Subject: Six-axis robot arm for our deburring and casting-handling cells

We build robot cells for foundries and machine shops and sell them through regional dealers. We need our own six-axis, floor-mounted industrial robot arm, about 300 a year. We aim to pay €24,000 an arm, without the control cabinet, which we supply.

The arm must carry 60 kg at 2258 mm from the base's turning axis to the wrist centre. The load's centre may lie up to 150 mm beyond the tool face and 100 mm off its axis. Allow 20 kg more for valves mounted near the elbow. The three main axes should reach 130°/s and the wrist axes 220°/s. The cells surround the robot, so it must turn to every direction with no blind sector. For deburring, the forearm and the tool face must each roll at least five turns either way. It should return to a taught point within 0.1 mm, approached from the same side.

Our foundry customers hose down dust, so we need IP65. Dealers lift the arm with a small forklift: 750 kg at most. They must be able to change a motor or the complete wrist on site with hand tools and a hoist. Cells sometimes stand in store, so the arm has to remember its position for 12 months without mains.

It has to fit what we already have:
- floor plates with four M20 anchors on a 474 mm square
- tools made for ISO 9409-1-100-6-M8
- our cabinet, with 400 V servo drives, 24 V brake outputs and a two-channel stop circuit, whose two cables end in size 24 B rectangular connectors
- grippers that take 6 bar air and 24 V signals from a point near the elbow.

The cells are fenced, so the arm needs no guards of its own.

The designer's answer:

**What the shoulder has to hold**

The hardest static case is the arm stretched level. I estimate the upper arm at 95 kg, the elbow with its motors at 120, the forearm at 22 and the wrist at 23. The payload's centre can lie 0.35 m from the wrist centre.

I put the shoulder 400 mm ahead of the base axis. The upper arm is 860. The forearm is 976 long and offset by 210, so it spans 998. That gives 400 + 860 + 998 = 2258 mm.

About axis 2:
- payload: 589 N × 2.21 m = 1.30 kN·m
- arm: 9.81 × (95 × 0.43 + 120 × 0.86 + 22 × 1.36 + 23 × 1.86) = 2.13 kN·m
- valves: 196 N × 1.02 m = 0.20 kN·m.

The total is 3.63 kN·m. A 28 N·m motor through a 171:1 reducer at 80 % efficiency gives 3.83, and the reducer is rated at 4.41. A shoulder on the base axis would need links 400 mm longer. The payload alone would then add 0.24 kN·m and overload the motor.

A balancer would relieve axis 2, but it adds mass and another thing to service, and on these estimates the motor holds without it, though by only about 5 %. A parallel linkage would take the 14 kg elbow motor off the upper arm, but it needs a rod, a crank and more sealed joints. I keep a plain serial arm with one hollow link on one side.

**Turning the whole way round**

Cables looped outside the base would have to give a full turn of slack. I send them up the middle, so axis 1 gets a hollow reducer. Its motor stands 105 mm to the rear and drives a centre gear (22 and 62 teeth, module 2.5). A fixed steel tube of 60 mm bore keeps the leads out of the oil. Below it they lie in a slack coil, so 180° of twist spreads over 1.3 m, or about 140° a metre.

A fixed stop would cost angle. A 24 mm striker and a 20 mm stop at 223 mm radius block 44/223 rad, or 11°. So the base's post carries a dog that the striker tips from one rest pin to the other, and the column stops just past 180° each way.

**Keeping weight and wires out of the wrist**

Three motors in the wrist would weigh 15.6 kg. Moved there from behind the elbow, they would add nearly 0.18 kN·m at axis 2 and use up its reserve. Their cables would also stop the forearm from rolling five turns. They stay behind the elbow, and two concentric shafts run through the forearm.

The reducers for axes 5 and 6 go last, in the wrist. If they sat at the elbow, the outer shaft (30 mm outside, 15 bore, 860 long) would carry 245 N·m and wind up by 2°, or 12 mm at the load. Ahead of a 41:1 reducer it carries 7.5 N·m, and its wind-up moves the load about 0.01 mm. The 12 mm inner shaft runs at about 3,800 rpm. Unsupported over 900 mm it would whirl near 1,800, so three bronze bushes carry it inside the outer shaft.

Mitre gears turn both drives in the wrist. A pair of 35-tooth spur gears takes axis 6 round to the head. Reducer 5's own bearings carry the head on one side and a 6909 ball bearing on the other.

The other joints, with motor, gearing and 80 % efficiency, or the reducer's rating if that is less:

| Axis | Needed to hold, N·m | Available, N·m |
|---|---|---|
| 3 | 1,210 | 1,570 |
| 4 | 221 | 340 |
| 5 | 221 | 245 |
| 6 | 59 | 122 |

The axis 3 figure takes the elbow's centre of mass as 0.12 m above the joint. With the arm stretched level, that adds only 0.03 kN·m at axis 2. Axis 1 holds no weight. Its peak of 4.9 kN·m against roughly 1,000 kg·m² reaches 170°/s in about 0.6 s.

**Iron, aluminium and 300 sets a year**

At 300 a year, sand casting pays for its patterns and gives closed, hollow links. Welded links would need jigs, stress relief and the same machining. Base, column, upper arm, elbow housing, wrist body and head are ductile iron. An aluminium upper arm of equal stiffness in the same outline needs walls about 2.4 times as thick, so it saves little weight. In iron the wall is 10 mm, with 2.5° of draft each way from the parting and one long core. Its two joint faces carry 3 mm of stock for machining.

The forearm is different, because its weight acts far out. It is cast in A356 aluminium and heat-treated, with an 8 mm wall. Iron would add about 12 kg and 0.15 kN·m at axis 2. At the narrow end (76 mm outside, 60 inside) the payload and wrist cause about 13 MPa, ribs ignored. Its flanges are clamped through hardened washers.

The upper arm is held on reducer 2 by 21 M12 and 12 M16 screws. The M12s alone hold 21 × 65 kN × 0.15 × 0.116 m = 24 kN·m by friction, against a peak of 8.4.

Side arm, wrist cover and gear case are milled from aluminium. Shafts are turned, gears hobbed, hardened and ground, and brackets laser-cut and bent.

The price decides what I buy: cycloidal reducers with their own main bearings, and servo motors with brake and encoder. Six axes use four motor types; axes 1 and 2 share one, and so do 5 and 6.

**Leads, air and memory**

Power and signals enter by two 24 B connectors on a panel behind the base. After the tube, a conduit loops round motor 1. It slides in a guide on one side, passes through the upper arm and ends at a bracket on the elbow, which also holds the air fitting and signal socket. An 8.5 Ah cell in the panel feeds the encoders' turn counters: 8.5 Ah / 0.6 mA = 14,000 h, or 19 months.

**Building it and taking it apart**

The order is base, cable tube and reducer 1; column and its motors; upper arm; then the elbow, built on a bench; then forearm and wrist. The harness goes in last.

The wrist is a sealed unit with its own stub shafts, shimmed on the bench. The long shafts slide in its sockets with 4 mm to spare, so the forearm's growth with heat doesn't reach the gears. Ten screws release it, with its oil inside. Each motor is held by four screws, and motor 6 also by a set screw in its coupling. A motor's brake comes off with it, so the arm is first hung from the hoist. Reamed holes across every joint take gauge pins for setting the zeros.

**Check against the request**

- 60 kg at 2258 mm, with the offset load and 20 kg of valves: met for the drives' holding torque on axes 3 to 6, by the table above; the tilting loads on the reducers' bearings are still to be checked with their maker. Axis 2 isn't shown: it needs about 3.7 of 3.83 kN·m, and that rests on estimated masses. These must be worked out from the model and weighed before release; if the need passes 3.83, axis 2 must get a stronger motor.
- Speed: met. The main axes reach 150°/s or more against 130 asked, and the wrist axes 250 or more against 220. The fastest motor turns at 150/6 × 171 = 4,275 rpm of its 4,500.
- Every direction: met, ±180°. Forearm and tool roll: met, 7.5 turns each way for the five asked.
- Return within 0.1 mm: to be tested. Backlash of 0.10 mm in the axis 1 gears is worth 0.08 mm at full reach if a point is approached from the other side.
- IP65: to be tested.
- Mass: met, 645 kg of the 750 allowed.
- Wrist and motor changes: met by layout; the time is to be tried.
- Twelve months' memory: met, 19.
- Anchors, tool face, cabinet, air and signals: met. The feet have 22 mm holes on a 474 mm square, the tool face six M8 threads on a 100 mm circle and the panel two 24 B connectors. At the elbow are a 10 bar air fitting and a 30 V signal socket.
- €24,000: not costed; bought parts, castings and machining have to be priced before release. Bought drives, shared motors and sand castings serve it.

One weak spot is a need missed, and can't stay: the hard stops aren't yet shown to hold the drives' peak torque, and don't hold the energy of full speed, on axis 1 about ½ × 1,000 × 2.97² = 4.4 kJ, so an arm can break through them and throw its load. To catch that within 10° (0.175 rad), against a drive that still pushes, the stop of axis 1 must brake with 4.4 / 0.175 + 4.9 = 30 kN·m. That is 135 kN at the dog, where the drive alone gives 22. Still to be worked out, and not in the model, are a stop for axis 1 that yields over such a travel, buffers with enough stroke for axes 2 and 3, and the strength of the castings behind them. Before any arm is released, the stops of axes 1 to 3 must catch it fully loaded at full speed, proved in a crash test; after such a crash the dog and its pins are changed.

Three others stay open. The 6909 shares its load with reducer 5's bearings in a proportion I can't fix, so each side must be checked for its worst share. Axis 5's large gear overhangs its bearing by 40 mm; the shaft's bending there, and its effect on the tooth contact, must be calculated before release. The base's thick neck ring may hide small voids, so the first castings are to be sectioned or X-rayed there, and the feeders changed if voids show.

design.py (build123d, millimetres) builds the pieces and their assembly, and ends with product, the parts list, where each made piece names the folder of its shop programs. Its other words: bodies: what moves as one, the first standing still; joins: how the copies of a body hold; joints: a tree, each at 0 in the pose drawn; stops: copies that meet at the end of a range; couples: gears, screws, belts and cables; followers: pushed along until they touch; cables: drawn only; order: each copy with the way it comes from, and how far; show: about six seconds of the product at work; stands: false if it is held, hung or bolted down; mounted: what a wall, door or bench holds; pushed: stays until it is moved on; carries: the load of its use; yearly: how many are made in a year; spec: the ratings, loads, sizes and flows of such a product; drives: what moves each axis; tools: tool points with their payload. Part 1 of 5:

FILE: design.py
"""Six-axis industrial robot arm, 60 kg at 2258 mm reach."""

import math
from dataclasses import dataclass, replace
from functools import cache

from build123d import *


# ---- Axes. Each link is drawn in its own frame: x forward, y along axes 2 and 3, z up, the arm upright and the forearm level.
SHOULDER_X, SHOULDER_Z = 400, 550
UPPER_ARM, ELBOW_OFFSET, FOREARM, FLANGE_X = 860, 210, 976, 185
POSE = {1: 28, 2: 31.7, 3: 29.4, 4: 59, 5: -64, 6: 0}
TRAVEL = {1: (-180, 180), 2: (-60, 125), 3: (-90, 75), 4: (-2700, 2700), 5: (-123, 123), 6: (-2700, 2700)}
SPEED = {1: 170, 2: 150, 3: 165, 4: 265, 5: 250, 6: 340}
REDUCTION = {1: 35.61, 2: 171, 3: 129, 4: 32.54, 5: 41, 6: 67}  # of the cycloidal reducers

# ---- Shop allowances
STOCK = 3  # on faces of castings that are machined
FACE_DRAFT = 0.04  # a cast flange that stands across the parting is a cone of this slope
SHIM = 0.5  # behind a mitre gear; the fitter picks its thickness by the contact pattern
LEAD_IN = 0.8  # chamfer at the mouth of each seat
TIGHT = 0.02  # k6 shaft in an H7 bore: it only centres a gear, which a key drives and a circlip or set screw holds
RING_FIT = 0.01  # bearing rings: k5 shaft, N7 bore; the ring that floats has g6 or H7
SLIP = 0.04  # g6 pilot in an H7 bore
KEY_PLAY = {4: 0.08, 6: 0.1, 8: 0.12, 10: 0.12}  # by the key's width: a gear's keyway is broached so much wider; its tight bore keeps the play out of the drive
WIDE = 0.1  # F8: added to the seats of the three large reducers
CORNER_CORD, CORNER = 1, 1.4  # an O-ring round a pilot, and the chamfer that squeezes it by 18 %
SQUEEZED = 0.8  # what is left of a flat gasket's thickness
SHEET, BRACKET_T, BEND_R, BEND_K = 3.04, 4.76, 7, 0.43

# ---- ISO metric screws: pitch, clearance hole, ISO 4762 head, socket and counterbore
PITCH = {3: 0.5, 4: 0.7, 5: 0.8, 6: 1, 8: 1.25, 10: 1.5, 12: 1.75, 16: 2}
CLEAR = {3: 3.4, 4: 4.5, 5: 5.5, 6: 6.6, 8: 9, 10: 11, 12: 13.5, 16: 17.5}
HEAD_D = {3: 5.5, 4: 7, 5: 8.5, 6: 10, 8: 13, 10: 16, 12: 18, 16: 24}
SOCKET = {3: 2.5, 4: 3, 5: 4, 6: 5, 8: 6, 10: 8, 12: 10, 16: 14}
SINK = {4: 8, 5: 9.5, 6: 11, 8: 14, 10: 17.5}
DRILL_POINT = 140

# ---- Base
DRUM_R, DRUM_TOP, BASE_WALL, BASE_DRAFT = 283, 183, 12, 1.5
NECK_R, RING_R, RING_BOTTOM, RING_TOP, POST_TOP = 176, 195, 224, 254, 306
FLOOR_BOTTOM, FLOOR_TOP, TUBE_SEAT_TOP = 178, 192, 197  # the floor of the gear room
DRAIN_ANGLE, SUMP_R, SUMP_W, SUMP_TOP = 11.25, 165, 20, 212  # a pocket in the neck leads the oil round the reducer's pilot to the drain
FOOT_XY, FOOT_R, FOOT_H, PIN_XY = 237, 42, 38, (-178, 292)
PAD_R, PAD_TOP, PAD_PITCH = 254, 192, 15
POST_X, POST_HALF, DOG_SLOT = (-240, -206), 45, 17
DOG_PIVOT_Z, DOG_LENGTH, DOG_R, DOG_T, DOG_TILT = 270, 58, 10, 15.88, 30  # the end stop of axis 1 rocks in the post, and so lets it turn half a degree past 180 each way
DOG_PIN, DOG_PIN_LENGTH, DOG_REST_Z = 10, 32, 296
DOG_PIN_HOLE = DOG_PIN - 0.03  # a stock undersize reamer: the pins are pressed into open holes
DOG_PIN_WAY = 75  # the pivot's hole runs out behind the post, where its pin is pulled to change the dog
BOX_X, BOX_HALF, BOX_TOP, BOX_LEAN = -385, 202, 245, 12
ZERO_X, ZERO_Z, ZERO_PLATE = 285, 168, (206, 30, 12)
PANEL_SIZE, PANEL_GASKET, PANEL_WINDOW = (388, 236), 2, (346, 190)
BOX_WALL_X, BOX_FLOOR_Z = (-186, -170), (6, 16)  # they shut the connector box off from the open drum
ENTRY_AT, ENTRY_CUT, EARTH_SCREW_AT = (-30, 108), (112, 36), (-150, 70)  # in that wall: a size 24 cut-out and the frame's earth

# ---- Column
COLUMN_BOTTOM, CARRIER_1, COLUMN_RIM, COLUMN_DECK, COLUMN_R = 317, 322, 342, 362, 205
MOTOR_1_X, MOTOR_1_Z, MOTOR_1_SHELF = -105, 412, 388
GEAR_ROOM_TOP, PINION_BAY_FLOOR, DOME_Z, SEAL_1_Z = 384, 336, 402, 393
WALL_Y, WALL_BACK, SHOULDER_R, MOTOR_2_Y = -100, -55, 196, -15
EAR_R, EAR_ANGLE = 250, 64
STOP_ANGLE = 140  # the face of the lug under the shoulder, from upright
STOP_Y = -150  # the lugs reach across the whole width of the buffers
WEB_T, GUSSET_X, HAUNCH_TOP = 22, (150, 170), 400  # the haunch carries the ring sideways
STRIKER_X, STRIKER_HALF, STRIKER_Z = (208, 238), 12, 312  # meets the dog on the base
TUBE_D, TUBE_BORE, TUBE_TOP = 70, 60, 403  # cable tube through axis 1
GUIDE_BORE, GUIDE_SEAT, GUIDE_OUT = 54, (61, 20), 10  # the bell mouth under it
GUIDE_BARB, GUIDE_BARB_Z, GUIDE_PLAY = 0.4, 14, 0.1  # it snaps into a groove of the tube, and so stays in when the cold shrinks it
CLAMP_X, CLAMP_Y, CLAMP_Z, CLAMP_RISE, BRACKET_FOOT_Y, BRACKET_FOOT_Z = -45, 270, 565, 45, 166, 377
CONDUIT_D, CONDUIT_PITCH, WEAR_RING = 60, 9, (74, 26)

# ---- Upper arm
ARM_OUT, ARM_PARTING, ARM_IN, ARM_WALL, ARM_DRAFT = -362, -215, -162, 10, 2.5
HUB_2_R, HUB_3_R, ARM_WAIST, ARM_WAIST_R = 146, 127, (128, 480), 2000
HUB_2_RIM, HUB_2_FACE, CARRIER_2, HUB_2_BACK = -244, -235, -192, -186
HUB_3_RIM, HUB_3_FACE, CARRIER_3, HUB_3_BACK = -250, -243, -222, -217
SCOOP_2 = [(0, 0, 131), (0, 196, 72)]  # circles round which each window is drawn
SCOOP_3 = [(0, UPPER_ARM, 105), (0, 716, 78)]
CAP_D, CAP_SPIGOT, CAP_TIGHT = 62, 25, 0.06
ARM_HORN_HALF, ARM_HORN_Y, ARM_CLAMP_AT, ARM_CLAMP_Y = 20, -105, (0, 560), -198  # the horn between the buffers of axis 2, and the conduit's clamp inside the arm

# ---- Elbow
DISC_R, DISC_Y, DISC_BACK, MOTOR_3_Y = 143, -143, -98, -60
CASE_X, CASE_FRONT, CASE_R, CASE_HALF = -42, -24, 113, (196, 64)  # flange for the gear case of the wrist motors
CASE_T, CASE_FLOOR, CASE_GASKET, MOTOR_PITCH, SPACER_T = 54, 14, 1, 130, 40
DOME_R, DRUM_4_R, DRUM_4_X = 100, 125, (120, 143)
BULKHEAD_X, CARRIER_4 = 44, 60
BAR_Y, BAR_Z, BAR_X = (90, 122), (314, 342), (30, 150)  # pads for the 20 kg forearm load
HORN_Z, HORN_REAR_TURN = 42, 10
BRACKET_Y, BRACKET_X = -244, -21  # the inner faces of the elbow bracket

# ---- Forearm: its outline as (x, radius)
ROOT_X, ROOT_R, TIP_X, TIP_R = (170, 208), 122.5, (810, 824), 59
CONE = [(208, 81), (300, 70.5), (400, 60.5), (500, 53.5), (600, 48.5), (700, 44), (810, 38)]
CONE_WALL, RIBS, RIB_X, RIB_T = 8, 10, 632, 9
ROOT_FACE_X, ROOT_FACE_R = 206, 92  # the ring that is faced under the washers
ROOT_SEAT_D, SEAL_PLATE_X = 160, (177, 187)

# ---- Wrist, about the wrist centre
NECK_X, NECK_FLANGE_R, NECK_SECTION = (-152, -122), 60, (84, 64)
PILOT_D, PILOT_X = 72, -156
BARREL_R, BARREL_Y, CENTRE_R, CENTRE_Y = 70, (29, 90), 38, -50
SPIGOT_Y, CASE_5_FLOOR, CARRIER_5 = -77, 46, 94
SEAL_RING_Y, PIVOT_BEARING_Y = -61, -74
INDEX_6_AT, INDEX_6_SIZE, INDEX_6_Y, INDEX_6_T = (136, 0), (18, 34), -65, 1.52
SIDE_ARM_Y = (92, 113, 125)
HEAD_R, HEAD_X, CASE_6_FLOOR, CARRIER_6 = 61, (100, 168), 118, 164
CROSS_X, NOSE_R = 70, 22  # the second cross shaft
SIDE_CASE = [(0, 0, 62), (CROSS_X, 0, 50)]
SIDE_CASE_Y, GEAR_FLOOR_Y, COVER_GASKET, COVER_T = (-52, -98), -77, 1, 13
TOOL_D, TOOL_T, TOOL_PCD, TOOL_RECESS = 125, 15, 100, 63  # ISO 9409-1-100-6-M8

# ---- Mastering: each joint has a reamed hole in both of its links. At the joint's zero one gauge pin goes through both (axes 4 and 6: a gauge with two pins)
ZERO_1, ZERO_2, ZERO_3, ZERO_4_X, ZERO_5, ZERO_6_X = (268, 0), 207, 160, (132, 194), (-80, 0), 156

# ---- Drive train. Gears are (module, teeth).
PINION_1, CENTRE_GEAR = (2.5, 22), (2.5, 62)
PINION_4, WHEEL_4 = (2, 36), (2, 94)
PINION_5, WHEEL_5 = (2, 42), (2, 88)
CROSS_GEAR = (2, 35)
LARGE_MITRE, SMALL_MITRE = (2, 24), (1.5, 18)
SPLINE, SPLINE_LENGTH = (0.5, 21), 18
BACKLASH = {0.5: 0.025, 1.5: 0.03, 2: 0.04, 2.5: 0.05}
GEAR_W = 16
CENTRE_GEAR_Z, CENTRE_GEAR_W = 356, 24
WHEEL_5_X, WHEEL_4_X, SLEEVE_4_X = -80, -62, -40
OUTER_SHAFT_X, OUTER_SHAFT_D, OUTER_SHAFT_BORE = (-66, FOREARM - 182), 30, 15
INNER_SHAFT_X, INNER_SHAFT_D = (-85, FOREARM - 162), 12
ROOT_BEARING_X, BUSH_X = -36, (170, 420, 670)
# The wrist is a unit of its own: two stub shafts carry its mitre gears, and the long shafts slide in their sockets with 4 to spare
OUTER_STUB_X, SOCKET_D, SOCKET_END = (-206, -31), 29, -157
INNER_STUB_X = -178
NECK_BEARING_X, FRONT_BEARING_X, STUB_SEAL_X = -143, -70, -148
LARGE_MOUNT, OUTER_MOUNT, SMALL_MOUNT, SMALL_END = 42, 54.5, 29.5, 11  # from the apex to the back of a mitre gear, and to the end of a small one's shaft
CROSS_BEARINGS, CROSS_END, THRUST_WASHER_T = (30, 62), 96, 1.2
SHAFT_CLIPS = {12: (11.5, 1, 1.1, 1.8), 24: (22.9, 1.2, 1.3, 3), 35: (33, 1.5, 1.6, 3.9), 50: (47, 2, 2.15, 5.1)}  # DIN 471: groove diameter, thickness, groove width, breadth
BORE_CLIPS = {28: (29.4, 1.2, 1.3, 2.9), 32: (33.7, 1.2, 1.3, 3.1), 37: (39.5, 1.5, 1.6, 3.6), 62: (65, 2, 2.15, 5.5)}  # DIN 472, likewise


# ================================================================ sketches and features

SKETCH_PLANE = {"x": Plane.YZ, "y": Plane.XZ, "z": Plane.XY}


def spot(axis, uv, level):
    """The point of a sketch across that axis: x has (y, z), y has (x, z), z has (x, y)."""
    u, v = uv
    return Vector({"x": (level, u, v), "y": (u, level, v), "z": (u, v, level)}[axis])


def toward(way):
    """The unit vector of "+x", "-y" and so on."""
    return spot(way[1], (0, 0), 1 if way[0] == "+" else -1)


def polar(r, angles, centre=(0, 0)):
    return [(centre[0] + r * math.cos(math.radians(a)), centre[1] + r * math.sin(math.radians(a))) for a in angles]


def around(count, first=0):
    return [first + k * 360 / count for k in range(count)]


def clusters(first, offsets):
    """The screws of a cycloidal carrier stand in three groups between its cranks."""
    return [a + b for a in around(3, first) for b in offsets]


def mirrored(points):
    return [(u, v * side) for u, v in points for side in (1, -1)]


def corners(u, v, centre=(0, 0)):
    return [(centre[0] + a * u, centre[1] + b * v) for a, b in ((1, 1), (-1, 1), (-1, -1), (1, -1))]


def outline(points):
    """A face from corners (u, v) or (u, v, radius)."""
    ends, edges = [], []
    for k, p in enumerate(points):
        here, before, after = (Vector(q[0], q[1]) for q in (p, points[k - 1], points[(k + 1) % len(points)]))
        if len(p) < 3 or not p[2]:
            ends.append((here, None, here))
            continue
        a, b = (before - here).normalized(), (after - here).normalized()
        half = math.acos(a.dot(b)) / 2
        run = p[2] / math.tan(half)
        ends.append((here + a * run, here + (a + b).normalized() * (p[2] / math.sin(half) - p[2]), here + b * run))
    for (start, middle, end), following in zip(ends, ends[1:] + ends[:1]):
        if middle:
            edges.append(Edge.make_three_point_arc(start, middle, end))
        if (following[0] - end).length > 1e-6:
            edges.append(Edge.make_line(end, following[0]))
    return Face(Wire(edges))


def rectangle(u0, v0, u1, v1, r=0):
    return outline([(u0, v0, r), (u1, v0, r), (u1, v1, r), (u0, v1, r)])


def circle(d, at=(0, 0)):
    return Face(Wire.make_circle(d / 2, Plane((*at, 0))))


def belt(circles):
    """The face inside a belt laid anticlockwise round circles (u, v, radius); a negative radius is a hollow."""
    normals, edges = [], []
    for (u, v, r), (u2, v2, r2) in zip(circles, circles[1:] + circles[:1]):
        normals.append(math.atan2(v2 - v, u2 - u) - math.acos((r - r2) / math.hypot(u2 - u, v2 - v)))
    rim = lambda c, a: Vector(c[0] + c[2] * math.cos(a), c[1] + c[2] * math.sin(a))
    for k, c in enumerate(circles):
        start, end = normals[k - 1], normals[k]
        sweep = (end - start) % math.tau - (math.tau if c[2] < 0 else 0)
        edges.append(Edge.make_three_point_arc(rim(c, start), rim(c, start + sweep / 2), rim(c, end)))
        edges.append(Edge.make_line(rim(c, end), rim(circles[(k + 1) % len(circles)], end)))
    return Face(Wire(edges))


def pushed(axis, sketch, a, b, taper=0):
    """The sketch extruded from level a to level b."""
    face = SKETCH_PLANE[axis].offset(-a if axis == "y" else a).location * sketch
    run = spot(axis, (0, 0), b - a)
    if not taper:
        return Solid.extrude(face, run)
    return Solid.extrude_taper(face if face.normal_at().dot(run) > 0 else -face, run, taper)


def prism(axis, sketch, a, b, taper=0, mode=Mode.ADD):
    add(pushed(axis, sketch, a, b, taper), mode=mode)


def disc(axis, d, a, b, at=(0, 0), mode=Mode.ADD):
    prism(axis, circle(d, at), a, b, mode=mode)


def revolved(axis, profile, at=(0, 0)):
    """A profile of (radius, level) turned about the axis."""
    origin, way = spot(axis, at, 0), spot(axis, (0, 0), 1)
    radial = spot(axis, (0, -1), 0) if axis != "z" else Vector(-1, 0, 0)
    return Solid.revolve(Plane(origin, radial, radial.cross(way)).location * outline(profile), 360, Axis(origin, way))


def turned(axis, profile, at=(0, 0), mode=Mode.ADD):
    add(revolved(axis, profile, at), mode=mode)


def blend(body, r, where=lambda p: True):
    """Rounds the edges along which the last feature met the body."""
    fillet([e for e in body.edges(Select.NEW) if where(e.center())], r)


def stepped(steps, start, bore=0, edge=0.5):
    """The profile of a shaft from its (diameter, end) steps, chamfered at both ends."""
    points = [(bore / 2, start), (steps[0][0] / 2 - edge, start), (steps[0][0] / 2, start + edge)]
    for (d, end), (following, _) in zip(steps, steps[1:]):
        points += [(d / 2, end), (following / 2, end)]
    d, end = steps[-1]
    return points + [(d / 2, end - edge), (d / 2 - edge, end), (bore / 2, end)]


def band(inner, outer, a, b):
    """The profile of a plain ring between two diameters."""
    return [(inner / 2, a), (outer / 2, a), (outer / 2, b), (inner / 2, b)]


@dataclass
class Holes:
    """Like holes whose mouths look one way. A tapped hole's depth is that of its thread."""
    way: Vector
    mouths: list
    d: float
    depth: float
    kind: str = "drill"
    through: bool = True
    sink: tuple = None  # counterbore: diameter, depth
    pitch: float = 0

    @property
    def drill_d(self):
        return round(self.d - self.pitch + 0.001, 1) if self.kind == "tap" else round(self.d - (0.2 if self.d <= 13 else 0.5), 1) if self.kind == "ream" else self.d

    @property
    def drill_depth(self):
        return self.depth + (0 if self.through or self.kind == "drill" else 3 * self.pitch or 2)

    def solids(self):
        r, core, sink = self.d / 2, self.drill_d / 2, self.sink
        profile = [(0, 0), (sink[0] / 2, 0), (sink[0] / 2, -sink[1]), (r, -sink[1])] if sink else [(0, 0), (r, 0)]
        profile.append((r, -self.depth))
        if self.drill_depth > self.depth:
            profile += [(core, -self.depth), (core, -self.drill_depth)]
        point = 0 if self.through else core / math.tan(math.radians(DRILL_POINT / 2))
        tool = revolved("z", profile + [(0, -self.drill_depth - point)])
        return [Plane(p, z_dir=self.way).location * tool for p in self.mouths]

    def seats(self, above=0):
        """Where a screw's head bears."""
        return [Plane(p + self.way * (above - (self.sink[1] if self.sink else 0)), z_dir=self.way).location for p in self.mouths]

    def threads(self):
        return [{"male": False, "d": self.d, "pitch": self.pitch, "from": p, "to": p - self.way * self.depth} for p in self.mouths if self.kind == "tap"]

    def from_behind(self, beyond=0):
        """The same through holes, drilled from their other end."""
        return Holes(-self.way, [p - self.way * self.depth for p in self.mouths], self.d, self.depth + beyond, self.kind)

    def placed(self, frame):
        move = lambda p: (frame * Pos(p)).position
        return Holes(move(self.way) - frame.position, [move(p) for p in self.mouths], self.d, self.depth, self.kind, self.through, self.sink, self.pitch)


def drilled(way, level, points, d, depth, through=True, sink=None):
    return Holes(toward(way), [spot(way[1], p, level) for p in points], d, depth, "drill", through, sink)


def cleared(way, level, points, screw, depth, sunk=0):
    return drilled(way, level, points, CLEAR[screw], depth, sink=(SINK[screw], sunk) if sunk else None)


def tapped(way, level, points, screw, depth, through=False, pitch=0):
    return Holes(toward(way), [spot(way[1], p, level) for p in points], screw, depth, "tap", through, None, pitch or PITCH[screw])


def reamed(way, level, points, d, depth, through=False):
    return Holes(toward(way), [spot(way[1], p, level) for p in points], d, depth, "ream", through)


@dataclass
class Seat:
    """A round cut from the side `way`, from level top down to its floor. A fit has a lead-in at its mouth."""
    way: str
    d: float
    top: float
    floor: float
    at: tuple = (0, 0)
    fit: bool = False
    cast_d: float = 0  # the opening that is there before the cut
    lead: float = LEAD_IN

    def solids(self):
        r, out = self.d / 2, 1 if self.way[0] == "+" else -1
        mouth = [(r + self.lead, self.top), (r, self.top - out * self.lead)] if self.fit else [(r, self.top)]
        return [revolved(self.way[1], [(0, self.top), *mouth, (r, self.floor), (0, self.floor)], self.at)]


@dataclass
class Mouth:
    """The chamfer for an O-ring at the far end of a seat that is cut from the other side."""
    way: str
    d: float
    top: float
    at: tuple = (0, 0)

    def solids(self):
        r, floor = self.d / 2, self.top - (1 if self.way[0] == "+" else -1) * 2 * CORNER
        return [revolved(self.way[1], [(0, self.top), (r + CORNER, self.top), (r - CORNER, floor), (0, floor)], self.at)]


@dataclass
class Flat:
    """A pad faced from the side `way` within (u0, v0, u1, v1); the cutter leaves round corners."""
    way: str
    box: tuple
    top: float
    floor: float

    def solids(self):
        return [pushed(self.way[1], rectangle(*self.box, 8), self.floor, self.top)]


def machine(features):
    """Cuts a piece's table of seats, flats and holes."""
    for feature in features.values():
        add(feature.solids(), mode=Mode.SUBTRACT)


def keyway(w, to, a, b):
    """DIN 6885 keyway along z, on the +x side of a bore."""
    prism("z", rectangle(0, -w / 2, to, w / 2), a, b, mode=Mode.SUBTRACT)


def clip_groove(shaft, face, side):
    """The profile of the groove for the circlip that bears on a hub's face; it lies toward side (1 or -1)."""
    d, _, width, _ = SHAFT_CLIPS[shaft]
    return band(d, shaft + 2, face, face + side * width)


def bore_groove(bore, face, side):
    """The same for the circlip in a bore."""
    d, _, width, _ = BORE_CLIPS[bore]
    return band(0, d, face, face + side * width)


def key_shape(w, z0, z1):
    return belt([(0, z0 + w / 2, w / 2), (0, z1 - w / 2, w / 2)])


PRESSURE = math.radians(20)


def half_gap(module, r, at, thinned=True):
    """Half the angle of the gap between involute teeth of pitch radius r, at another radius."""
    involute = lambda angle: math.tan(angle) - angle
    return (math.pi * module / 2 + BACKLASH[module] * thinned) / (2 * r) - involute(PRESSURE) + involute(math.acos(min(r * math.cos(PRESSURE) / at, 1)))


def cut_teeth(gear, a, b):
    """Involute teeth, with a gap on +x."""
    module, teeth = gear
    r = module * teeth / 2
    base, root, tip = r * math.cos(PRESSURE), r - 1.25 * module, r + module
    half = lambda at: half_gap(module, r, at)
    point = lambda at, angle: Vector(at * math.cos(angle), at * math.sin(angle))
    foot = max(root + 0.36 * module, base)
    edges = [Edge.make_line(point(root, -half(foot) + 0.33 * module / root), point(root, half(foot) - 0.33 * module / root))]
    for side in (1, -1):
        flank = [point(at, side * half(at)) for at in (foot, (foot + r) / 2, r, (r + tip) / 2, tip + 0.15 * module)]
        edges += [Edge.make_three_point_arc(point(root, side * (half(foot) - 0.33 * module / root)), point(root + 0.11 * module, side * (half(foot) - 0.11 * module / root)), flank[0]),
                  Edge.make_spline(flank), Edge.make_line(flank[-1], Vector(tip + module, 0))]
    gap = pushed("z", Face(Wire(edges)), a, b)
    add([gap.rotate(Axis.Z, angle) for angle in around(teeth)], mode=Mode.SUBTRACT)


def bend_length(angle):
    return math.radians(abs(angle)) * (BEND_R + BEND_K * BRACKET_T)


def fold(blank, bends):
    """Folds a blank along lines x = constant; a bend is (x where it starts, angle), upward if positive."""
    frame, start = Location(), -1000
    for x, angle in [*bends, (1000, 0)]:
        add(frame * pushed("z", (blank & rectangle(start, -1000, x, 1000)).faces()[0], 0, BRACKET_T))
        if angle:
            across = (blank & rectangle(x, -1000, x + bend_length(angle), 1000)).faces()[0].bounding_box()
            hinge = Axis((x, 0, BRACKET_T + BEND_R if angle > 0 else -BEND_R), (0, -1 if angle > 0 else 1, 0))
            edge = Plane.YZ.offset(x).location * rectangle(across.min.Y, 0, across.max.Y, BRACKET_T)
            add(frame * Solid.revolve(edge, abs(angle), hinge))
            frame, start = frame * unbent(x, angle), x + bend_length(angle)


def unbent(x, angle):
    """Carries the flat beyond a bend to its folded place."""
    centre = Vector(x, 0, BRACKET_T + BEND_R if angle > 0 else -BEND_R)
    return Pos(centre) * Rot(0, -angle, 0) * Pos(-centre) * Pos(-bend_length(angle), 0, 0)


def pierced(face, holes):
    """A blank with its holes (u, v, d)."""
    return face.cut(*[circle(d, (u, v)) for u, v, d in holes]).faces()[0]


# ================================================================ screw patterns that two pieces share

AXIS_2, AXIS_3, AXIS_4, MOTOR_1 = (SHOULDER_X, SHOULDER_Z), (0, UPPER_ARM), (0, ELBOW_OFFSET), (MOTOR_1_X, 0)
CASE_1_SCREWS = polar(181, around(16))
CARRIER_1_SCREWS = polar(130, [side * a for a in (6.5, 19.5, 73, 86, 99, 112, 125) for side in (1, -1)])
CARRIER_1_DOWEL = polar(130, [46])
CASE_1_DOWEL, CASE_2_DOWEL, CASE_3_DOWEL = polar(166, [-11.25]), [(175, 0)], [(130, 0)]
CARRIER_4_DOWEL, CARRIER_5_DOWEL, CARRIER_6_DOWEL = [(0, -60)], [(37, 0)], [(0, 31)]
CENTRE_GEAR_SCREWS = polar(52, around(6))
CASE_2_ANGLES, CASE_2_R = around(24, 7.5), 172.5
CARRIER_2_SMALL = polar(116, clusters(90, [-30, -20, -10, 0, 10, 20, 30]))
CARRIER_2_LARGE = polar(90, clusters(90, [-18, 0, 18])) + polar(63, around(3, 90))
CARRIER_2_DOWEL = polar(95, [30])
CASE_3_SCREWS = polar(130, around(12, 15))
CARRIER_3_SMALL = polar(93, clusters(270, [-31, -21, 0, 21, 31]))
CARRIER_3_LARGE = polar(76, clusters(270, [-11.5, 11.5]))
CARRIER_3_DOWEL = polar(60, [90])
CARRIER_4_SCREWS = polar(60, around(9, 90))
CASE_4_SCREWS = polar(103, around(16, 11.25))
CASE_4_DOWEL = polar(103, [90])
TIP_SCREWS = polar(47, around(RIBS))
TIP_DOWEL = polar(47, [90])
CASE_5_SCREWS = polar(56, around(12, 15))
CARRIER_5_SCREWS = polar(37, clusters(180, [-25, 0, 25]))
LUG_SCREWS = polar(86, [-28, -14, 0, 14, 28])
LUG_DOWELS = mirrored([(97, 28)])
CASE_6_SCREWS = polar(46.5, around(8, 22.5))
CARRIER_6_SCREWS = polar(31.5, clusters(270, [-25, 0, 25]))
COVER_SCREWS = polar(52, [150, 210]) + mirrored([(12, 52)]) + polar(45, [50, -50], (CROSS_X, 0))
GEAR_CASE_SCREWS = mirrored([(0, 106), (66, 85), (-66, 85), (MOTOR_PITCH, 57), (-MOTOR_PITCH, 57)]) + [(188, 0), (-188, 0)]
GEAR_CASE_DOWELS = [(34, 100), (-34, -100)]
PANEL_SCREWS = corners(184, 108) + corners(62, 108) + [(184, 0), (-184, 0)]
ENTRY_SCREWS = corners(65, 16)
ZERO_SCREWS = [(y, 0) for y in (-90, -72, 72, 90)]


def shifted(points, by):
    return [(u + by[0], v + by[1]) for u, v in points]


PLUGS = {23: (20, 14, 44), 40: (34, 24, 72)}  # M23 and M40: the insert, half the socket's width, the plug's length


@dataclass(frozen=True)
class Motor:
    """Brushless servo motor with 24 V brake and multi-turn encoder: the flange's face is z = 0, the shaft points up."""
    square: float
    length: float
    flange: float
    pilot: float
    bolt_circle: float
    screw: int
    shaft: float
    shoulder: float
    tip: float
    key: float
    torque: float  # rated, N m
    kg: float
    plugs_toward: int
    stack: tuple  # the stator's iron: outside diameter, bore and length
    power_plug: int = 23

    def screws(self, centre=(0, 0)):
        return polar(self.bolt_circle / 2, around(4, 45), centre)

    @property
    def key_top(self):
        return self.shaft / 2 + {6: 2.5, 8: 3}[self.key]

    def plug_size(self, side):
        return PLUGS[self.power_plug if side > 0 else 23]

    def plug(self, side):
        """The mouth of the power (1) or signal (-1) socket."""
        half = self.plug_size(side)[1]
        z = -self.length + (48 + half if self.plugs_toward > 0 else 60)
        return Plane((self.square / 2 + half + 5, side * (half + 4), z), (1, 0, 0), (0, 0, self.plugs_toward)).location


# Windings and shafts
END_TURNS, REAR_SHIELD = 14, 8  # the winding's room at each end of the iron, and the least wall between it and the brake
ENCODER_D, ENCODER_ROOM = 58, 68  # the encoder, and its room between the cap's screws
LARGE_MOTOR = Motor(180, 235, 18, 114.3, 200, 12, 28, 8, 58, 8, 28, 25, 1, stack=(162, 108, 100), power_plug=40)
ELBOW_MOTOR = Motor(142, 230, 14, 130, 165, 10, 24, 8, 50, 8, 16, 14, 1, stack=(130, 86, 90))
LONG_MOTOR = Motor(100, 205, 10, 95, 115, 8, 19, 16, 50, 6, 5, 6, -1, stack=(86, 56, 70))
SHORT_MOTOR = Motor(100, 158, 10, 95, 115, 8, 19, 16, 50, 6, 3.6, 4.8, -1, stack=(86, 56, 50))
MOTOR_4, MOTOR_5 = (-MOTOR_PITCH, 0), (MOTOR_PITCH, 0)


# ================================================================ base

PANEL_FACE = Pos(BOX_X, 0, 0) * Rot(0, BOX_LEAN, 0) * Plane((0, 0, 127), (0, -1, 0), (-1, 0, 0)).location
FEET, BOX_BOSSES = corners(FOOT_XY, FOOT_XY), mirrored([(-307, 168)])
PAD_ANGLES = [k * PAD_PITCH for k in range(-8, 9)]
POST_T, DOG_X, DOG_TURN = POST_X[1] - POST_X[0], sum(POST_X) / 2, math.radians(DOG_TILT)
DOG_REST_Y = (DOG_R + DOG_PIN / 2 + (DOG_REST_Z - DOG_PIVOT_Z) * math.sin(DOG_TURN)) / math.cos(DOG_TURN)
BASE = {
    "soles": Seat("-z", 900, -STOCK, 0, cast_d=510),
    "ring face": Seat("+z", 2 * RING_R + 10, RING_TOP + STOCK, RING_TOP, cast_d=308),
    "reducer seat": Seat("+z", 320 + WIDE, RING_TOP, TUBE_SEAT_TOP, fit=True, cast_d=308),
    "tube face": Seat("+z", 110, TUBE_SEAT_TOP + STOCK, TUBE_SEAT_TOP, cast_d=60),
    "tube seat": Seat("+z", TUBE_D, TUBE_SEAT_TOP, FLOOR_BOTTOM, fit=True, cast_d=64),
    **{f"anchor face {k + 1}": Seat("+z", 50, FOOT_H + 1, FOOT_H - 2, at) for k, at in enumerate(FEET)},
    "anchors": drilled("+z", FOOT_H - 2, FEET, 22, FOOT_H - 2),  # M20
    "locating pins": reamed("+z", FOOT_H, mirrored([PIN_XY]), 25, FOOT_H, through=True),
    "reducer screws": tapped("+z", RING_TOP, CASE_1_SCREWS, 12, 23),
    "stop pads": tapped("+z", PAD_TOP, polar(PAD_R, PAD_ANGLES), 10, 24, through=True),
    "reducer dowel": reamed("+z", RING_TOP, CASE_1_DOWEL, 6, 10),
    "zero 1": reamed("+z", PAD_TOP, [ZERO_1], 8, 12),
    "dog slot": Flat("+z", (DOG_X - DOG_SLOT / 2, -86, DOG_X + DOG_SLOT / 2, 86), POST_TOP, DOG_PIVOT_Z - DOG_R - 3),
    "dog pivot": reamed("+x", POST_X[1], [(0, DOG_PIVOT_Z)], DOG_PIN_HOLE, DOG_PIN_WAY, through=True),
    "dog rests": reamed("+x", POST_X[1], [(DOG_REST_Y, DOG_REST_Z), (-DOG_REST_Y, DOG_REST_Z)], DOG_PIN_HOLE, POST_T, through=True),
    "box bosses": tapped("+z", BOX_TOP + 2, BOX_BOSSES, 6, 6),
    "zero plate": tapped("+x", ZERO_X, shifted(ZERO_SCREWS, (0, ZERO_Z + 4)), 5, 11),
    "panel": tapped("+z", 0, PANEL_SCREWS, 6, 12).placed(PANEL_FACE),
    "entry plate": tapped("-x", BOX_WALL_X[0], shifted(ENTRY_SCREWS, ENTRY_AT), 4, 10),
    "earth": tapped("-x", BOX_WALL_X[0], [EARTH_SCREW_AT], 6, 10),
    "drain": tapped("+x", NECK_R + 1, [(0, TUBE_SEAT_TOP + 6)], 10, 20, through=True).placed(Rot(0, 0, DRAIN_ANGLE)),
}


def box_side(inset=0):
    """The connector box seen from the side; outside, the panel's face has its stock."""
    lean = math.tan(math.radians(BOX_LEAN))
    top, sole, rear = BOX_TOP - inset, -STOCK - 20 * bool(inset), BOX_X + (2 * inset or -STOCK)
    return outline([(rear + sole * lean, sole), (-150, sole), (-150, DRUM_TOP + 3 - inset), (-262 - inset / 2, DRUM_TOP + 3 - inset, 22), (-288 - inset / 2, top, 10), (rear + top * lean, top, 3)])


@cache
def base_skin():
    rim = DRUM_R - (DRUM_TOP + STOCK) * math.tan(math.radians(BASE_DRAFT))
    with BuildPart() as skin:
        turned("z", [(0, -STOCK), (DRUM_R, -STOCK), (rim, DRUM_TOP, 4), (232, DRUM_TOP + 1), (NECK_R, FLOOR_TOP + 2, 8), (NECK_R, RING_BOTTOM, 5), (RING_R, RING_BOTTOM, 2),
                     (RING_R, RING_TOP + STOCK), (0, RING_TOP + STOCK)])
        add((pushed("y", box_side(), -BOX_HALF - 5, BOX_HALF + 5) & pushed("z", rectangle(-420, -BOX_HALF, -100, BOX_HALF), -STOCK, 300, 1)).solids())
        # hump over the connector box, and the post behind the neck
        add(Solid.make_loft([(Pos(0, 0, z) * rectangle(x0, -half, x1, half, 12)).outer_wire() for z, x0, x1, half in ((180, -320, -198, 150), (244, -322, -204, 96), (282, -242, -208, 48))], ruled=True))
        prism("z", rectangle(POST_X[0], -POST_HALF, POST_X[1], POST_HALF, 4), DRUM_TOP, POST_TOP)
        for at in BOX_BOSSES:
            prism("z", circle(26, at), BOX_TOP - 4, BOX_TOP + 2, 5)
        toe = math.hypot(FOOT_XY, FOOT_XY) + FOOT_R
        front = outline([(180, -150), (252, -118), (290, -54, 70), (toe, -40, 37), (toe, 40, 37), (290, 54, 70), (252, 118), (180, 150)])
        rear = outline([(-40, 180), (-40, 274), (-122, 290, 50), (-176, 353, 38), (-298, 239, 38), (-252, 190), (-200, 150)])
        for foot, turn in ((front, 45), (rear, 0)):
            body = pushed("z", foot, -STOCK, FOOT_H, 3)
            body = body.fillet(6, body.edges().group_by(Axis.Z)[-1]).rotate(Axis.Z, turn)
            add([body, body.mirror(Plane.XZ)])
            blend(skin, 8, lambda p: p.Z > 5)
        rib = pushed("y", outline([(170, 180), (236, 180), (236, 186), (198, 192, 22), (RING_R - 2, RING_BOTTOM + 3), (170, RING_BOTTOM + 3)]), -15, 15)
        add([rib.rotate(Axis.Z, a) for a in around(16)])
        pad = pushed("z", outline([(238, -19, 4), (276, -23, 4), (276, 23, 4), (238, 19, 4)]), DRUM_TOP - 6, PAD_TOP, 3)
        add([pad.rotate(Axis.Z, a) for a in PAD_ANGLES])
        prism("z", rectangle(250, -ZERO_PLATE[0] / 2, ZERO_X, ZERO_PLATE[0] / 2, 3), ZERO_Z - 13, ZERO_Z + 13)
    return skin.part


@cache
def base_core():
    """The room under the deck and in the box, with the arches between the feet."""
    inner = DRUM_R - BASE_WALL
    with BuildPart() as core:
        turned("z", [(0, -23), (inner + 0.5, -23), (inner - 4.5, DRUM_TOP - BASE_WALL, 5), (200, DRUM_TOP - BASE_WALL), (150, FLOOR_BOTTOM), (0, FLOOR_BOTTOM)])
        add((pushed("y", box_side(BASE_WALL), -BOX_HALF, BOX_HALF) & pushed("z", rectangle(-420, BASE_WALL - BOX_HALF, -160, BOX_HALF - BASE_WALL), -23, 300, 1)).solids())
        add(Solid.make_loft([(Pos(0, 0, z) * rectangle(x0, -half, x1, half, 8)).outer_wire() for z, x0, x1, half in ((165, -306, -212, 140), (236, -306, -218, 84), (245, -284, -220, 70))], ruled=True))
        add(PANEL_FACE * pushed("z", rectangle(-PANEL_WINDOW[0] / 2, -PANEL_WINDOW[1] / 2, PANEL_WINDOW[0] / 2, PANEL_WINDOW[1] / 2, 14), -30, 15))
        wall, (sole, floor) = BOX_WALL_X, BOX_FLOOR_Z
        prism("y", outline([(-420, sole), (wall[1], sole, 6), (wall[1], FLOOR_TOP), (wall[0], FLOOR_TOP), (wall[0], floor, 6), (-420, floor)]), -230, 230, mode=Mode.SUBTRACT)
        prism("x", centred(ENTRY_CUT, 3, ENTRY_AT), wall[0] - 1, wall[1] + 1)
        arch = pushed("x", outline([(-120, -23), (120, -23), (120, -STOCK), (50, 13, 120), (-50, 13, 120), (-120, -STOCK)]), 230, 305)
        add([arch.rotate(Axis.Z, a) for a in (0, 78, -78)])
        disc("z", 64, 170, 205)
        turned("z", [(0, TUBE_SEAT_TOP + STOCK), (46, TUBE_SEAT_TOP + STOCK, 2), (52, FLOOR_TOP, 4), (157, FLOOR_TOP, 3), (157, RING_TOP + 25), (0, RING_TOP + 25)])
        sump = pushed("z", rectangle(SUMP_R - 25, -SUMP_W / 2, SUMP_R, SUMP_W / 2), FLOOR_TOP, SUMP_TOP)
        add(sump.fillet(3, sump.edges()).rotate(Axis.Z, DRAIN_ANGLE))
    return core.part


@cache
def make_base():
    with BuildPart() as base:
        add(base_skin())
        add(base_core(), mode=Mode.SUBTRACT)
        add(PANEL_FACE * pushed("z", centred((2 * BOX_HALF + 20, 290), 0), 0, 2 * STOCK), mode=Mode.SUBTRACT)
        machine(BASE)
    return base.part


DOG = {"pivot": drilled("+z", DOG_T, [(0, 0)], DOG_PIN + 0.2, DOG_T)}


def dog_blank():
    return belt([(0, 0, DOG_R), (DOG_LENGTH, 0, DOG_R)])


@cache
def make_stop_dog():
    """The column's striker tips it over against a rest pin. It bends in a crash, and is then changed."""
    with BuildPart() as dog:
        prism("z", dog_blank(), 0, DOG_T)
        machine(DOG)
    return dog.part


DOG_PIN_THREAD = tapped("+z", DOG_PIN_LENGTH, [(0, 0)], 6, 10)  # for a puller, as ISO 8735 has it


@cache
def make_dog_pin():
    with BuildPart() as pin:
        add(make_ring(0, DOG_PIN, DOG_PIN_LENGTH, 0.8))
        machine({"thread": DOG_PIN_THREAD})
    return pin.part


ZERO = {
    "screws": cleared("+z", ZERO_PLATE[2], shifted(ZERO_SCREWS, (0, 4)), 5, ZERO_PLATE[2], sunk=5.5),
    "gauge": Holes(Vector(0, 0, 1), [Vector(0, 0, ZERO_PLATE[2])], 12, ZERO_PLATE[2], "ream", True, (24, 2)),
}


@cache
def make_zero_plate():
    length, width, thick = ZERO_PLATE
    with BuildPart() as plate:
        prism("z", rectangle(-length / 2, -width / 2, length / 2, width / 2, 2), 0, thick)
        machine(ZERO)
    return plate.part


# The connector panel: x to the robot's right, y up, z out of the box
CONNECTORS, CONNECTOR_CUT, CONNECTOR_SCREWS = [(138, 24), (58, 24)], (35, 112), (16, 65)  # Han 24 B bulkhead cut-out
GUARD_Y, GUARD_HALF, GUARD_OUT, GUARD_D, GUARD_BEND = -58, 155, 130, 14, 28
BOARD_AT, BOARD_SIZE, BOARD_T, BOARD_SCREWS, STANDOFF_H = (-90, 30), (110, 70), 1.6, corners(50, 30), 12
AIR_INLET, FITTING_HOLE = (-20, -28), 12.5
EARTH_STUD, STUD_FLANGE, STUD_LENGTH = (80, -76), (7.5, 0.8), 12  # stud-welded to the inside before plating, so that it needs no hole
CELL_AT, CELL, HOLDER_D, HOLDER_Z = (-100, -42), (26.2, 50), 32, (-46, 12)  # a size C cell, changed from outside
PANEL_HOLES = [*[(*p, CLEAR[6]) for p in PANEL_SCREWS], *[(x, GUARD_Y, CLEAR[8]) for x in (GUARD_HALF, -GUARD_HALF)],
               *[(*p, CLEAR[4]) for at in CONNECTORS for p in corners(*CONNECTOR_SCREWS, at)], (*AIR_INLET, FITTING_HOLE), (*CELL_AT, HOLDER_D + 0.5)]
PANEL = {"standoffs": drilled("+z", SHEET, shifted(BOARD_SCREWS, BOARD_AT), 4.2, SHEET)}


def centred(size, r, at=(0, 0)):
    return rectangle(at[0] - size[0] / 2, at[1] - size[1] / 2, at[0] + size[0] / 2, at[1] + size[1] / 2, r)


def panel_blank():
    return pierced(centred(PANEL_SIZE, 4).cut(*[centred(CONNECTOR_CUT, 3, at) for at in CONNECTORS]).faces()[0], PANEL_HOLES)


@cache
def make_connector_panel():
    with BuildPart() as panel:
        prism("z", panel_blank(), 0, SHEET)
        machine(PANEL)
    return panel.part


def panel_gasket_blank():
    return pierced(centred(PANEL_SIZE, 4).cut(centred(PANEL_WINDOW, 14)).faces()[0], [(*p, CLEAR[6]) for p in PANEL_SCREWS])


@cache
def make_panel_gasket():
    with BuildPart() as gasket:
        prism("z", panel_gasket_blank(), 0, PANEL_GASKET)
    return gasket.part


GUARD = {"screws": tapped("-z", 0, [(GUARD_HALF, 0), (-GUARD_HALF, 0)], 8, 16)}

@cache
def make_guard():
    with BuildPart() as guard:
        with BuildLine(Plane.XZ) as path:
            FilletPolyline((-GUARD_HALF, 0), (-GUARD_HALF, GUARD_OUT), (GUARD_HALF, GUARD_OUT), (GUARD_HALF, 0), radius=GUARD_BEND)
        sweep(circle(GUARD_D, (-GUARD_HALF, 0)), path.line)
        machine(GUARD)
    return guard.part


@cache
def make_encoder_board():
    with BuildPart() as board:
        prism("z", pierced(centred(BOARD_SIZE, 2), [(*p, 3.2) for p in BOARD_SCREWS]), 0, BOARD_T)
    return board.part


TUBE_LENGTH, TUBE_MOUTH, TUBE_LAND = TUBE_TOP - FLOOR_BOTTOM, 1.5, 20  # the seal's land is hardened and ground
TUBE_FOOT_D = TUBE_D + 4 * TIGHT
TUBE_OUTSIDE = stepped([(TUBE_FOOT_D, TUBE_SEAT_TOP - FLOOR_BOTTOM), (TUBE_D + 6, TUBE_SEAT_TOP - FLOOR_BOTTOM + 4), (TUBE_D, TUBE_LENGTH)], 0, edge=1)[1:-3] + [(TUBE_D / 2, TUBE_LENGTH - 3), (TUBE_D / 2 - 1, TUBE_LENGTH)]
TUBE_INSIDE = [(GUIDE_SEAT[0] / 2 + 0.5, 0), (GUIDE_SEAT[0] / 2, 0.5), (GUIDE_SEAT[0] / 2, GUIDE_SEAT[1] + 1), (TUBE_BORE / 2, GUIDE_SEAT[1] + 1),
               (TUBE_BORE / 2, TUBE_LENGTH - TUBE_MOUTH), (TUBE_BORE / 2 + TUBE_MOUTH, TUBE_LENGTH)]
BARB_R, GUIDE_FLANGE_D = GUIDE_SEAT[0] / 2 + GUIDE_BARB, TUBE_D - 2
TUBE_GROOVE = band(0, 2 * (BARB_R + 2 * GUIDE_PLAY), GUIDE_BARB_Z - GUIDE_PLAY, GUIDE_SEAT[1])
GUIDE_OUTSIDE = stepped([(GUIDE_FLANGE_D, 0), (2 * BARB_R, GUIDE_SEAT[1])], -GUIDE_OUT)[1:-3] + [(BARB_R, GUIDE_BARB_Z + 1), (TUBE_BORE / 2, GUIDE_SEAT[1])]
GUIDE_NECK = band(GUIDE_SEAT[0] - GUIDE_PLAY, GUIDE_FLANGE_D, 0, GUIDE_BARB_Z)
GUIDE_INSIDE = [(GUIDE_BORE / 2 + 5, -GUIDE_OUT), (GUIDE_BORE / 2 + 1.5, 4 - GUIDE_OUT), (GUIDE_BORE / 2, 0), (GUIDE_BORE / 2, GUIDE_SEAT[1] - 4), (GUIDE_BORE / 2 + 1.5, GUIDE_SEAT[1])]


@cache
def make_cable_guide():
    """Keeps the twisting leads off the steel tube."""
    with BuildPart() as guide:
        turned("z", GUIDE_OUTSIDE + GUIDE_INSIDE[::-1])
        turned("z", GUIDE_NECK, mode=Mode.SUBTRACT)
    return guide.part


@cache
def make_cable_tube():
    with BuildPart() as tube:
        turned("z", TUBE_OUTSIDE + TUBE_INSIDE[::-1])
        turned("z", TUBE_GROOVE, mode=Mode.SUBTRACT)
    return tube.part


# The leads, by motor and power (0) or encoder (1): their diameters, and where they stand in the tube
LEAD_D = {(n, which): 6.5 if which else {1: 13, 2: 13, 3: 11}.get(n, 9) for n in range(1, 7) for which in (0, 1)} | {"air": 10, "user": 7}
BUNDLE_D, BUNDLE_IN_TUBE, LEADS_IN_TUBE = 34, (3, 9), {(1, 0): (-8, -15.5), (1, 1): (2.5, -21), (2, 0): (13, -14.5), (2, 1): (22, -5)}
SEAL_1_D, GROMMET_T = 85, 8


def grommet_blank():
    return pierced(circle(SEAL_1_D + 1), [(*BUNDLE_IN_TUBE, BUNDLE_D), *[(*at, LEAD_D[lead]) for lead, at in LEADS_IN_TUBE.items()]])


@cache
def make_cable_grommet():
    """Shuts the top of the tube and turns the leads with the column. It is slit to each hole as it is fitted"""
    with BuildPart() as grommet:
        prism("z", grommet_blank(), 0, GROMMET_T)
    return grommet.part


# ================================================================ column

EARS, REAR_EAR_ANGLE, REAR_EAR_R = polar(EAR_R, [EAR_ANGLE, EAR_ANGLE + 180]), 168, 268
BRACKET_SCREWS = [(CLAMP_X + dx, BRACKET_FOOT_Y) for dx in (-15, 15)]
STOP_1_AT, STOP_1_Z = (286, -58), 346  # buffer of axis 1: it meets the stop blocks that a user may screw to the pads of the base
STOP_1_SCREWS = shifted([(0, -26), (0, 26)], STOP_1_AT)
INDEX_AT, INDEX_TURN, INDEX_SIZE = (203, 450), 120, (92, 40)  # zero plate of axis 2
INDEX_SCREWS = polar(34, [INDEX_TURN, INDEX_TURN + 180], INDEX_AT)
OIL_2 = polar(140, [90, 270], AXIS_2)
COLUMN = {
    "sole": Seat("-z", 356, COLUMN_BOTTOM - STOCK, COLUMN_BOTTOM, cast_d=168),
    "carrier seat": Seat("-z", 310 + WIDE, COLUMN_BOTTOM, CARRIER_1, fit=True, cast_d=168),
    "buffer pad": Flat("-z", (STOP_1_AT[0] - 46, STOP_1_AT[1] - 56, STOP_1_AT[0] + 50, STOP_1_AT[1] + 56), STOP_1_Z - STOCK, STOP_1_Z),
    "motor 1 face": Flat("+z", (MOTOR_1_X - 110, -100, 70, 100), MOTOR_1_Z + STOCK, MOTOR_1_Z),
    "motor 1 seat": Seat("+z", LARGE_MOTOR.pilot, MOTOR_1_Z, MOTOR_1_Z - 8, MOTOR_1, True, 70, CORNER),
    "seal seat": Seat("+z", SEAL_1_D, MOTOR_1_Z, SEAL_1_Z, fit=True, cast_d=70),
    "shoulder face": Seat("-y", 376, WALL_Y - STOCK, WALL_Y, AXIS_2, cast_d=316),
    "reducer seat": Seat("-y", 328 + WIDE, WALL_Y, WALL_Y + 29, AXIS_2, True, 316),
    "motor 2 face": Seat("+y", 264, MOTOR_2_Y + STOCK, MOTOR_2_Y, AXIS_2, cast_d=100),
    "motor 2 seat": Seat("-y", LARGE_MOTOR.pilot, MOTOR_2_Y - 16, MOTOR_2_Y + STOCK + 1, AXIS_2, True, 100),
    "motor 2 mouth": Mouth("+y", LARGE_MOTOR.pilot, MOTOR_2_Y, AXIS_2),
    "carrier screws": cleared("+z", COLUMN_DECK + 2, CARRIER_1_SCREWS, 12, COLUMN_DECK + 2 - CARRIER_1),
    "dowel": reamed("-z", CARRIER_1, CARRIER_1_DOWEL, 10, 14),
    "motor 1": tapped("+z", MOTOR_1_Z, LARGE_MOTOR.screws(MOTOR_1), 12, 15),
    "oil 1": tapped("+z", DOME_Z, polar(74, [40]), 10, DOME_Z - GEAR_ROOM_TOP, through=True),
    "ears": tapped("+z", COLUMN_DECK + 2, EARS, 10, 16, through=True),
    "rear ear": tapped("+z", COLUMN_DECK - 4, polar(REAR_EAR_R, [REAR_EAR_ANGLE]), 10, 14, through=True),
    "brackets": tapped("+z", BRACKET_FOOT_Z, mirrored(BRACKET_SCREWS), 8, 16),
    "buffer": tapped("-z", STOP_1_Z, STOP_1_SCREWS, 10, 18),
    "reducer screws": tapped("-y", WALL_Y, polar(CASE_2_R, CASE_2_ANGLES, AXIS_2), 12, 29),
    "motor 2": tapped("+y", MOTOR_2_Y, LARGE_MOTOR.screws(AXIS_2), 12, 22),
    "oil 2": tapped("+y", WALL_BACK, OIL_2, 10, 14, through=True),
    "index": tapped("-y", WALL_Y + 2, INDEX_SCREWS, 6, WEB_T, through=True),
    "reducer dowel": reamed("-y", WALL_Y, shifted(CASE_2_DOWEL, AXIS_2), 6, 10),
    "zero 1": reamed("+z", HAUNCH_TOP, [ZERO_1], 8, HAUNCH_TOP - STOP_1_Z - 2, through=True),
    "zero 2": reamed("-y", WALL_Y + 2, shifted([(0, ZERO_2)], AXIS_2), 8, WALL_BACK - WALL_Y - 4, through=True),
    "earth": tapped("-x", GUSSET_X[0], [(78, 446)], 6, 10),  # of the upper arm
}


def stop_lug(angle, side, reach=300):
    """A hard stop of axis 2: its radial face stands at that angle from upright."""
    points = [(190, 0), (reach, 0, 3), (reach - 2, side * 22, 3), (182, side * 56)]
    return Pos(*AXIS_2) * Rot(0, 0, 90 - angle) * outline(points)


def wall_outline():
    return outline([(440, 550), (338, 733), (120, 656, 14), (116, 580, 20), (72, 508, 20), (72, 410, 40), (40, 378), (40, 338), (300, 348), (400, 358)])


def haunch():
    """A wedge in the corner between web and gusset, which dies away on the back of the ring."""
    plan = outline([(GUSSET_X[0] + 4, WALL_Y + 10), (470, WALL_Y + 10), (470, WALL_BACK - 6), (380, WALL_BACK + 14, 200), (GUSSET_X[1] + 20, 112, 20), (GUSSET_X[0] + 4, 112)])
    side = outline([(140, STOP_1_Z + 2), (340, STOP_1_Z + 2, 60), (480, 378), (480, HAUNCH_TOP), (140, HAUNCH_TOP)])
    return (pushed("z", plan, 340, HAUNCH_TOP + 1) & pushed("y", side, WALL_Y, 130)).solids()


@cache
def column_skin():
    deck = COLUMN_DECK + 2
    with BuildPart() as skin:
        # the wall that carries the shoulder: a web with a rim, a ring, a gusset and a haunch
        prism("y", wall_outline(), WALL_Y + 2, WALL_Y + 2 + WEB_T)
        rim = wall_outline().cut(outline([(400, 550), (334, 708), (144, 640, 12), (142, 570, 30), (106, 500, 30), (106, 350), (380, 372)])).faces()[0]
        prism("y", rim, WALL_Y + 10, WALL_BACK - 2)
        turned("y", [(0, WALL_Y - STOCK), (186, WALL_Y - STOCK), (187, WALL_Y + 1), (SHOULDER_R, WALL_Y + 1, 3), (SHOULDER_R, WALL_BACK, 6), (0, WALL_BACK)], AXIS_2)
        prism("y", centred((184, 184), 16, AXIS_2), WALL_BACK - 5, MOTOR_2_Y + STOCK)
        blend(skin, 8)
        prism("y", Pos(*AXIS_2) * belt([(0, SHOULDER_R - 16, 22), (0, ZERO_2, 13)]), WALL_Y + 2, WALL_BACK - 2)
        gusset = outline([(-85, 340), (128, 340), (122, 420, 60), (20, 640, 70), (-85, 652)]).cut(circle(84, (12, 490))).faces()[0]
        prism("x", gusset, *GUSSET_X)
        add(haunch())
        turned("z", [(0, COLUMN_BOTTOM - STOCK), (172, COLUMN_BOTTOM - STOCK), (176, CARRIER_1 + 2, 4), (COLUMN_R, CARRIER_1 + 4, 3), (COLUMN_R, COLUMN_RIM, 5), (152, COLUMN_RIM + 4, 6), (146, deck, 4),
                     (100, deck, 6), (97, DOME_Z, 8), (58, DOME_Z, 5), (55, MOTOR_1_Z + STOCK), (0, MOTOR_1_Z + STOCK)])
        turned("z", [(0, 335), (88, 335), (84, MOTOR_1_SHELF + 1), (0, MOTOR_1_SHELF + 1)], MOTOR_1)
        prism("z", centred((186, 186), 14, MOTOR_1), MOTOR_1_SHELF, MOTOR_1_Z + STOCK)
        for angle in (EAR_ANGLE, EAR_ANGLE + 180):
            prism("z", Rot(0, 0, angle) * belt([(140, 0, 62), (EAR_R, 0, 22)]), deck - 16, deck)
            rib = pushed("y", outline([(144, deck - 6), (EAR_R - 18, deck - 6), (EAR_R - 18, deck + 1), (152, deck + 12, 6), (144, deck + 1)]), -6, 6)
            add(rib.rotate(Axis.Z, angle))
        prism("z", Rot(0, 0, REAR_EAR_ANGLE) * belt([(150, 0, 50), (REAR_EAR_R, 0, 18)]), deck - 20, deck - 6)
        for side in (1, -1):
            prism("z", centred((64, 48), 8, (CLAMP_X, side * (BRACKET_FOOT_Y + 4))), 335, BRACKET_FOOT_Z)
        prism("z", outline([(110, -90), (200, -90), (200, 110), (110, 110)]), COLUMN_RIM - 4, deck - 1)
        prism("z", centred((84, 96), 8, STOP_1_AT), STOP_1_Z - STOCK, STOP_1_Z + 30)
        prism("x", outline([(-STRIKER_HALF, STRIKER_Z, 2), (STRIKER_HALF, STRIKER_Z, 2), (STRIKER_HALF, 334, 12), (26, 352), (-26, 352), (-STRIKER_HALF, 334, 12)]), *STRIKER_X)
        prism("y", stop_lug(STOP_ANGLE, -1), STOP_Y, -62)
        prism("y", stop_lug(-74, 1, 290), STOP_Y, -90)
    return skin.part


@cache
def column_core():
    with BuildPart() as core:
        prism("z", belt([(0, 0, 85), (MOTOR_1_X, 0, 37)]), PINION_BAY_FLOOR, GEAR_ROOM_TOP)
        disc("z", 168, COLUMN_BOTTOM - 25, PINION_BAY_FLOOR + 1)
        disc("z", 76, GEAR_ROOM_TOP - 1, MOTOR_1_Z + 25)
        disc("z", 72, GEAR_ROOM_TOP - 1, MOTOR_1_Z + 25, MOTOR_1)
        turned("y", [(0, WALL_Y - 25), (161, WALL_Y - 25), (161, WALL_Y + 31, 2), (72, WALL_Y + 31, 8), (66, MOTOR_2_Y - 16, 6), (53, MOTOR_2_Y - 16, 2), (53, MOTOR_2_Y + 25), (0, MOTOR_2_Y + 25)], AXIS_2)
    return core.part


@cache
def make_column():
    with BuildPart() as column:
        add(column_skin())
        add(column_core(), mode=Mode.SUBTRACT)
        machine(COLUMN)
    return column.part


def index_blank():
    return pierced(centred(INDEX_SIZE, 4), [(-34, 0, CLEAR[6]), (34, 0, CLEAR[6])])


@cache
def make_index_plate():
    with BuildPart() as plate:
        prism("z", index_blank(), 0, SHEET)
    return plate.part


# The conduit bracket's flat: x runs from its foot up and outward to its shelf
BRACKET_LEAN, BRACKET_FOOT, BRACKET_W, CLAMP_SCREW_Y = 80, 34, 56, 26
BRACKET_RISE = CLAMP_Z - CLAMP_RISE - BRACKET_T - BRACKET_FOOT_Z
BRACKET_LEG = BRACKET_RISE / math.sin(math.radians(BRACKET_LEAN)) - (2 * BEND_R + BRACKET_T) * math.tan(math.radians(BRACKET_LEAN / 2))
BRACKET_BENDS = [(BRACKET_FOOT - 14, BRACKET_LEAN), (BRACKET_FOOT - 14 + bend_length(BRACKET_LEAN) + BRACKET_LEG, -BRACKET_LEAN)]
SHELF = unbent(*BRACKET_BENDS[0]) * unbent(*BRACKET_BENDS[1])
SHELF_CENTRE = CLAMP_Y - BRACKET_FOOT_Y - SHELF.position.X


def conduit_bracket_blank():
    holes = [(0, y, CLEAR[8]) for y in (-15, 15)] + [(SHELF_CENTRE + x, 0, CLEAR[6]) for x in (-CLAMP_SCREW_Y, CLAMP_SCREW_Y)]
    return pierced(rectangle(-14, -BRACKET_W / 2, SHELF_CENTRE + 40, BRACKET_W / 2, 5), holes)


@cache
def make_conduit_bracket():
    with BuildPart() as bracket:
        fold(conduit_bracket_blank(), BRACKET_BENDS)
    return bracket.part


# ================================================================ upper arm

BOSSES_2, BOSSES_3 = polar(126, [270, 166]) + polar(133, [345]), polar(94, around(3, 90), AXIS_3)
BOSS_2_Y, BOSS_3_Y = -256, -266
ARM_BUFFER_AT, ARM_BUFFER_Y, ARM_STOP_Y = (0, 256), -158, -88
ARM_PAD_AT, ARM_PAD_HALF = (ARM_HORN_Y - 26, ARM_BUFFER_AT[1]), 18  # a buffer on each flank of the horn
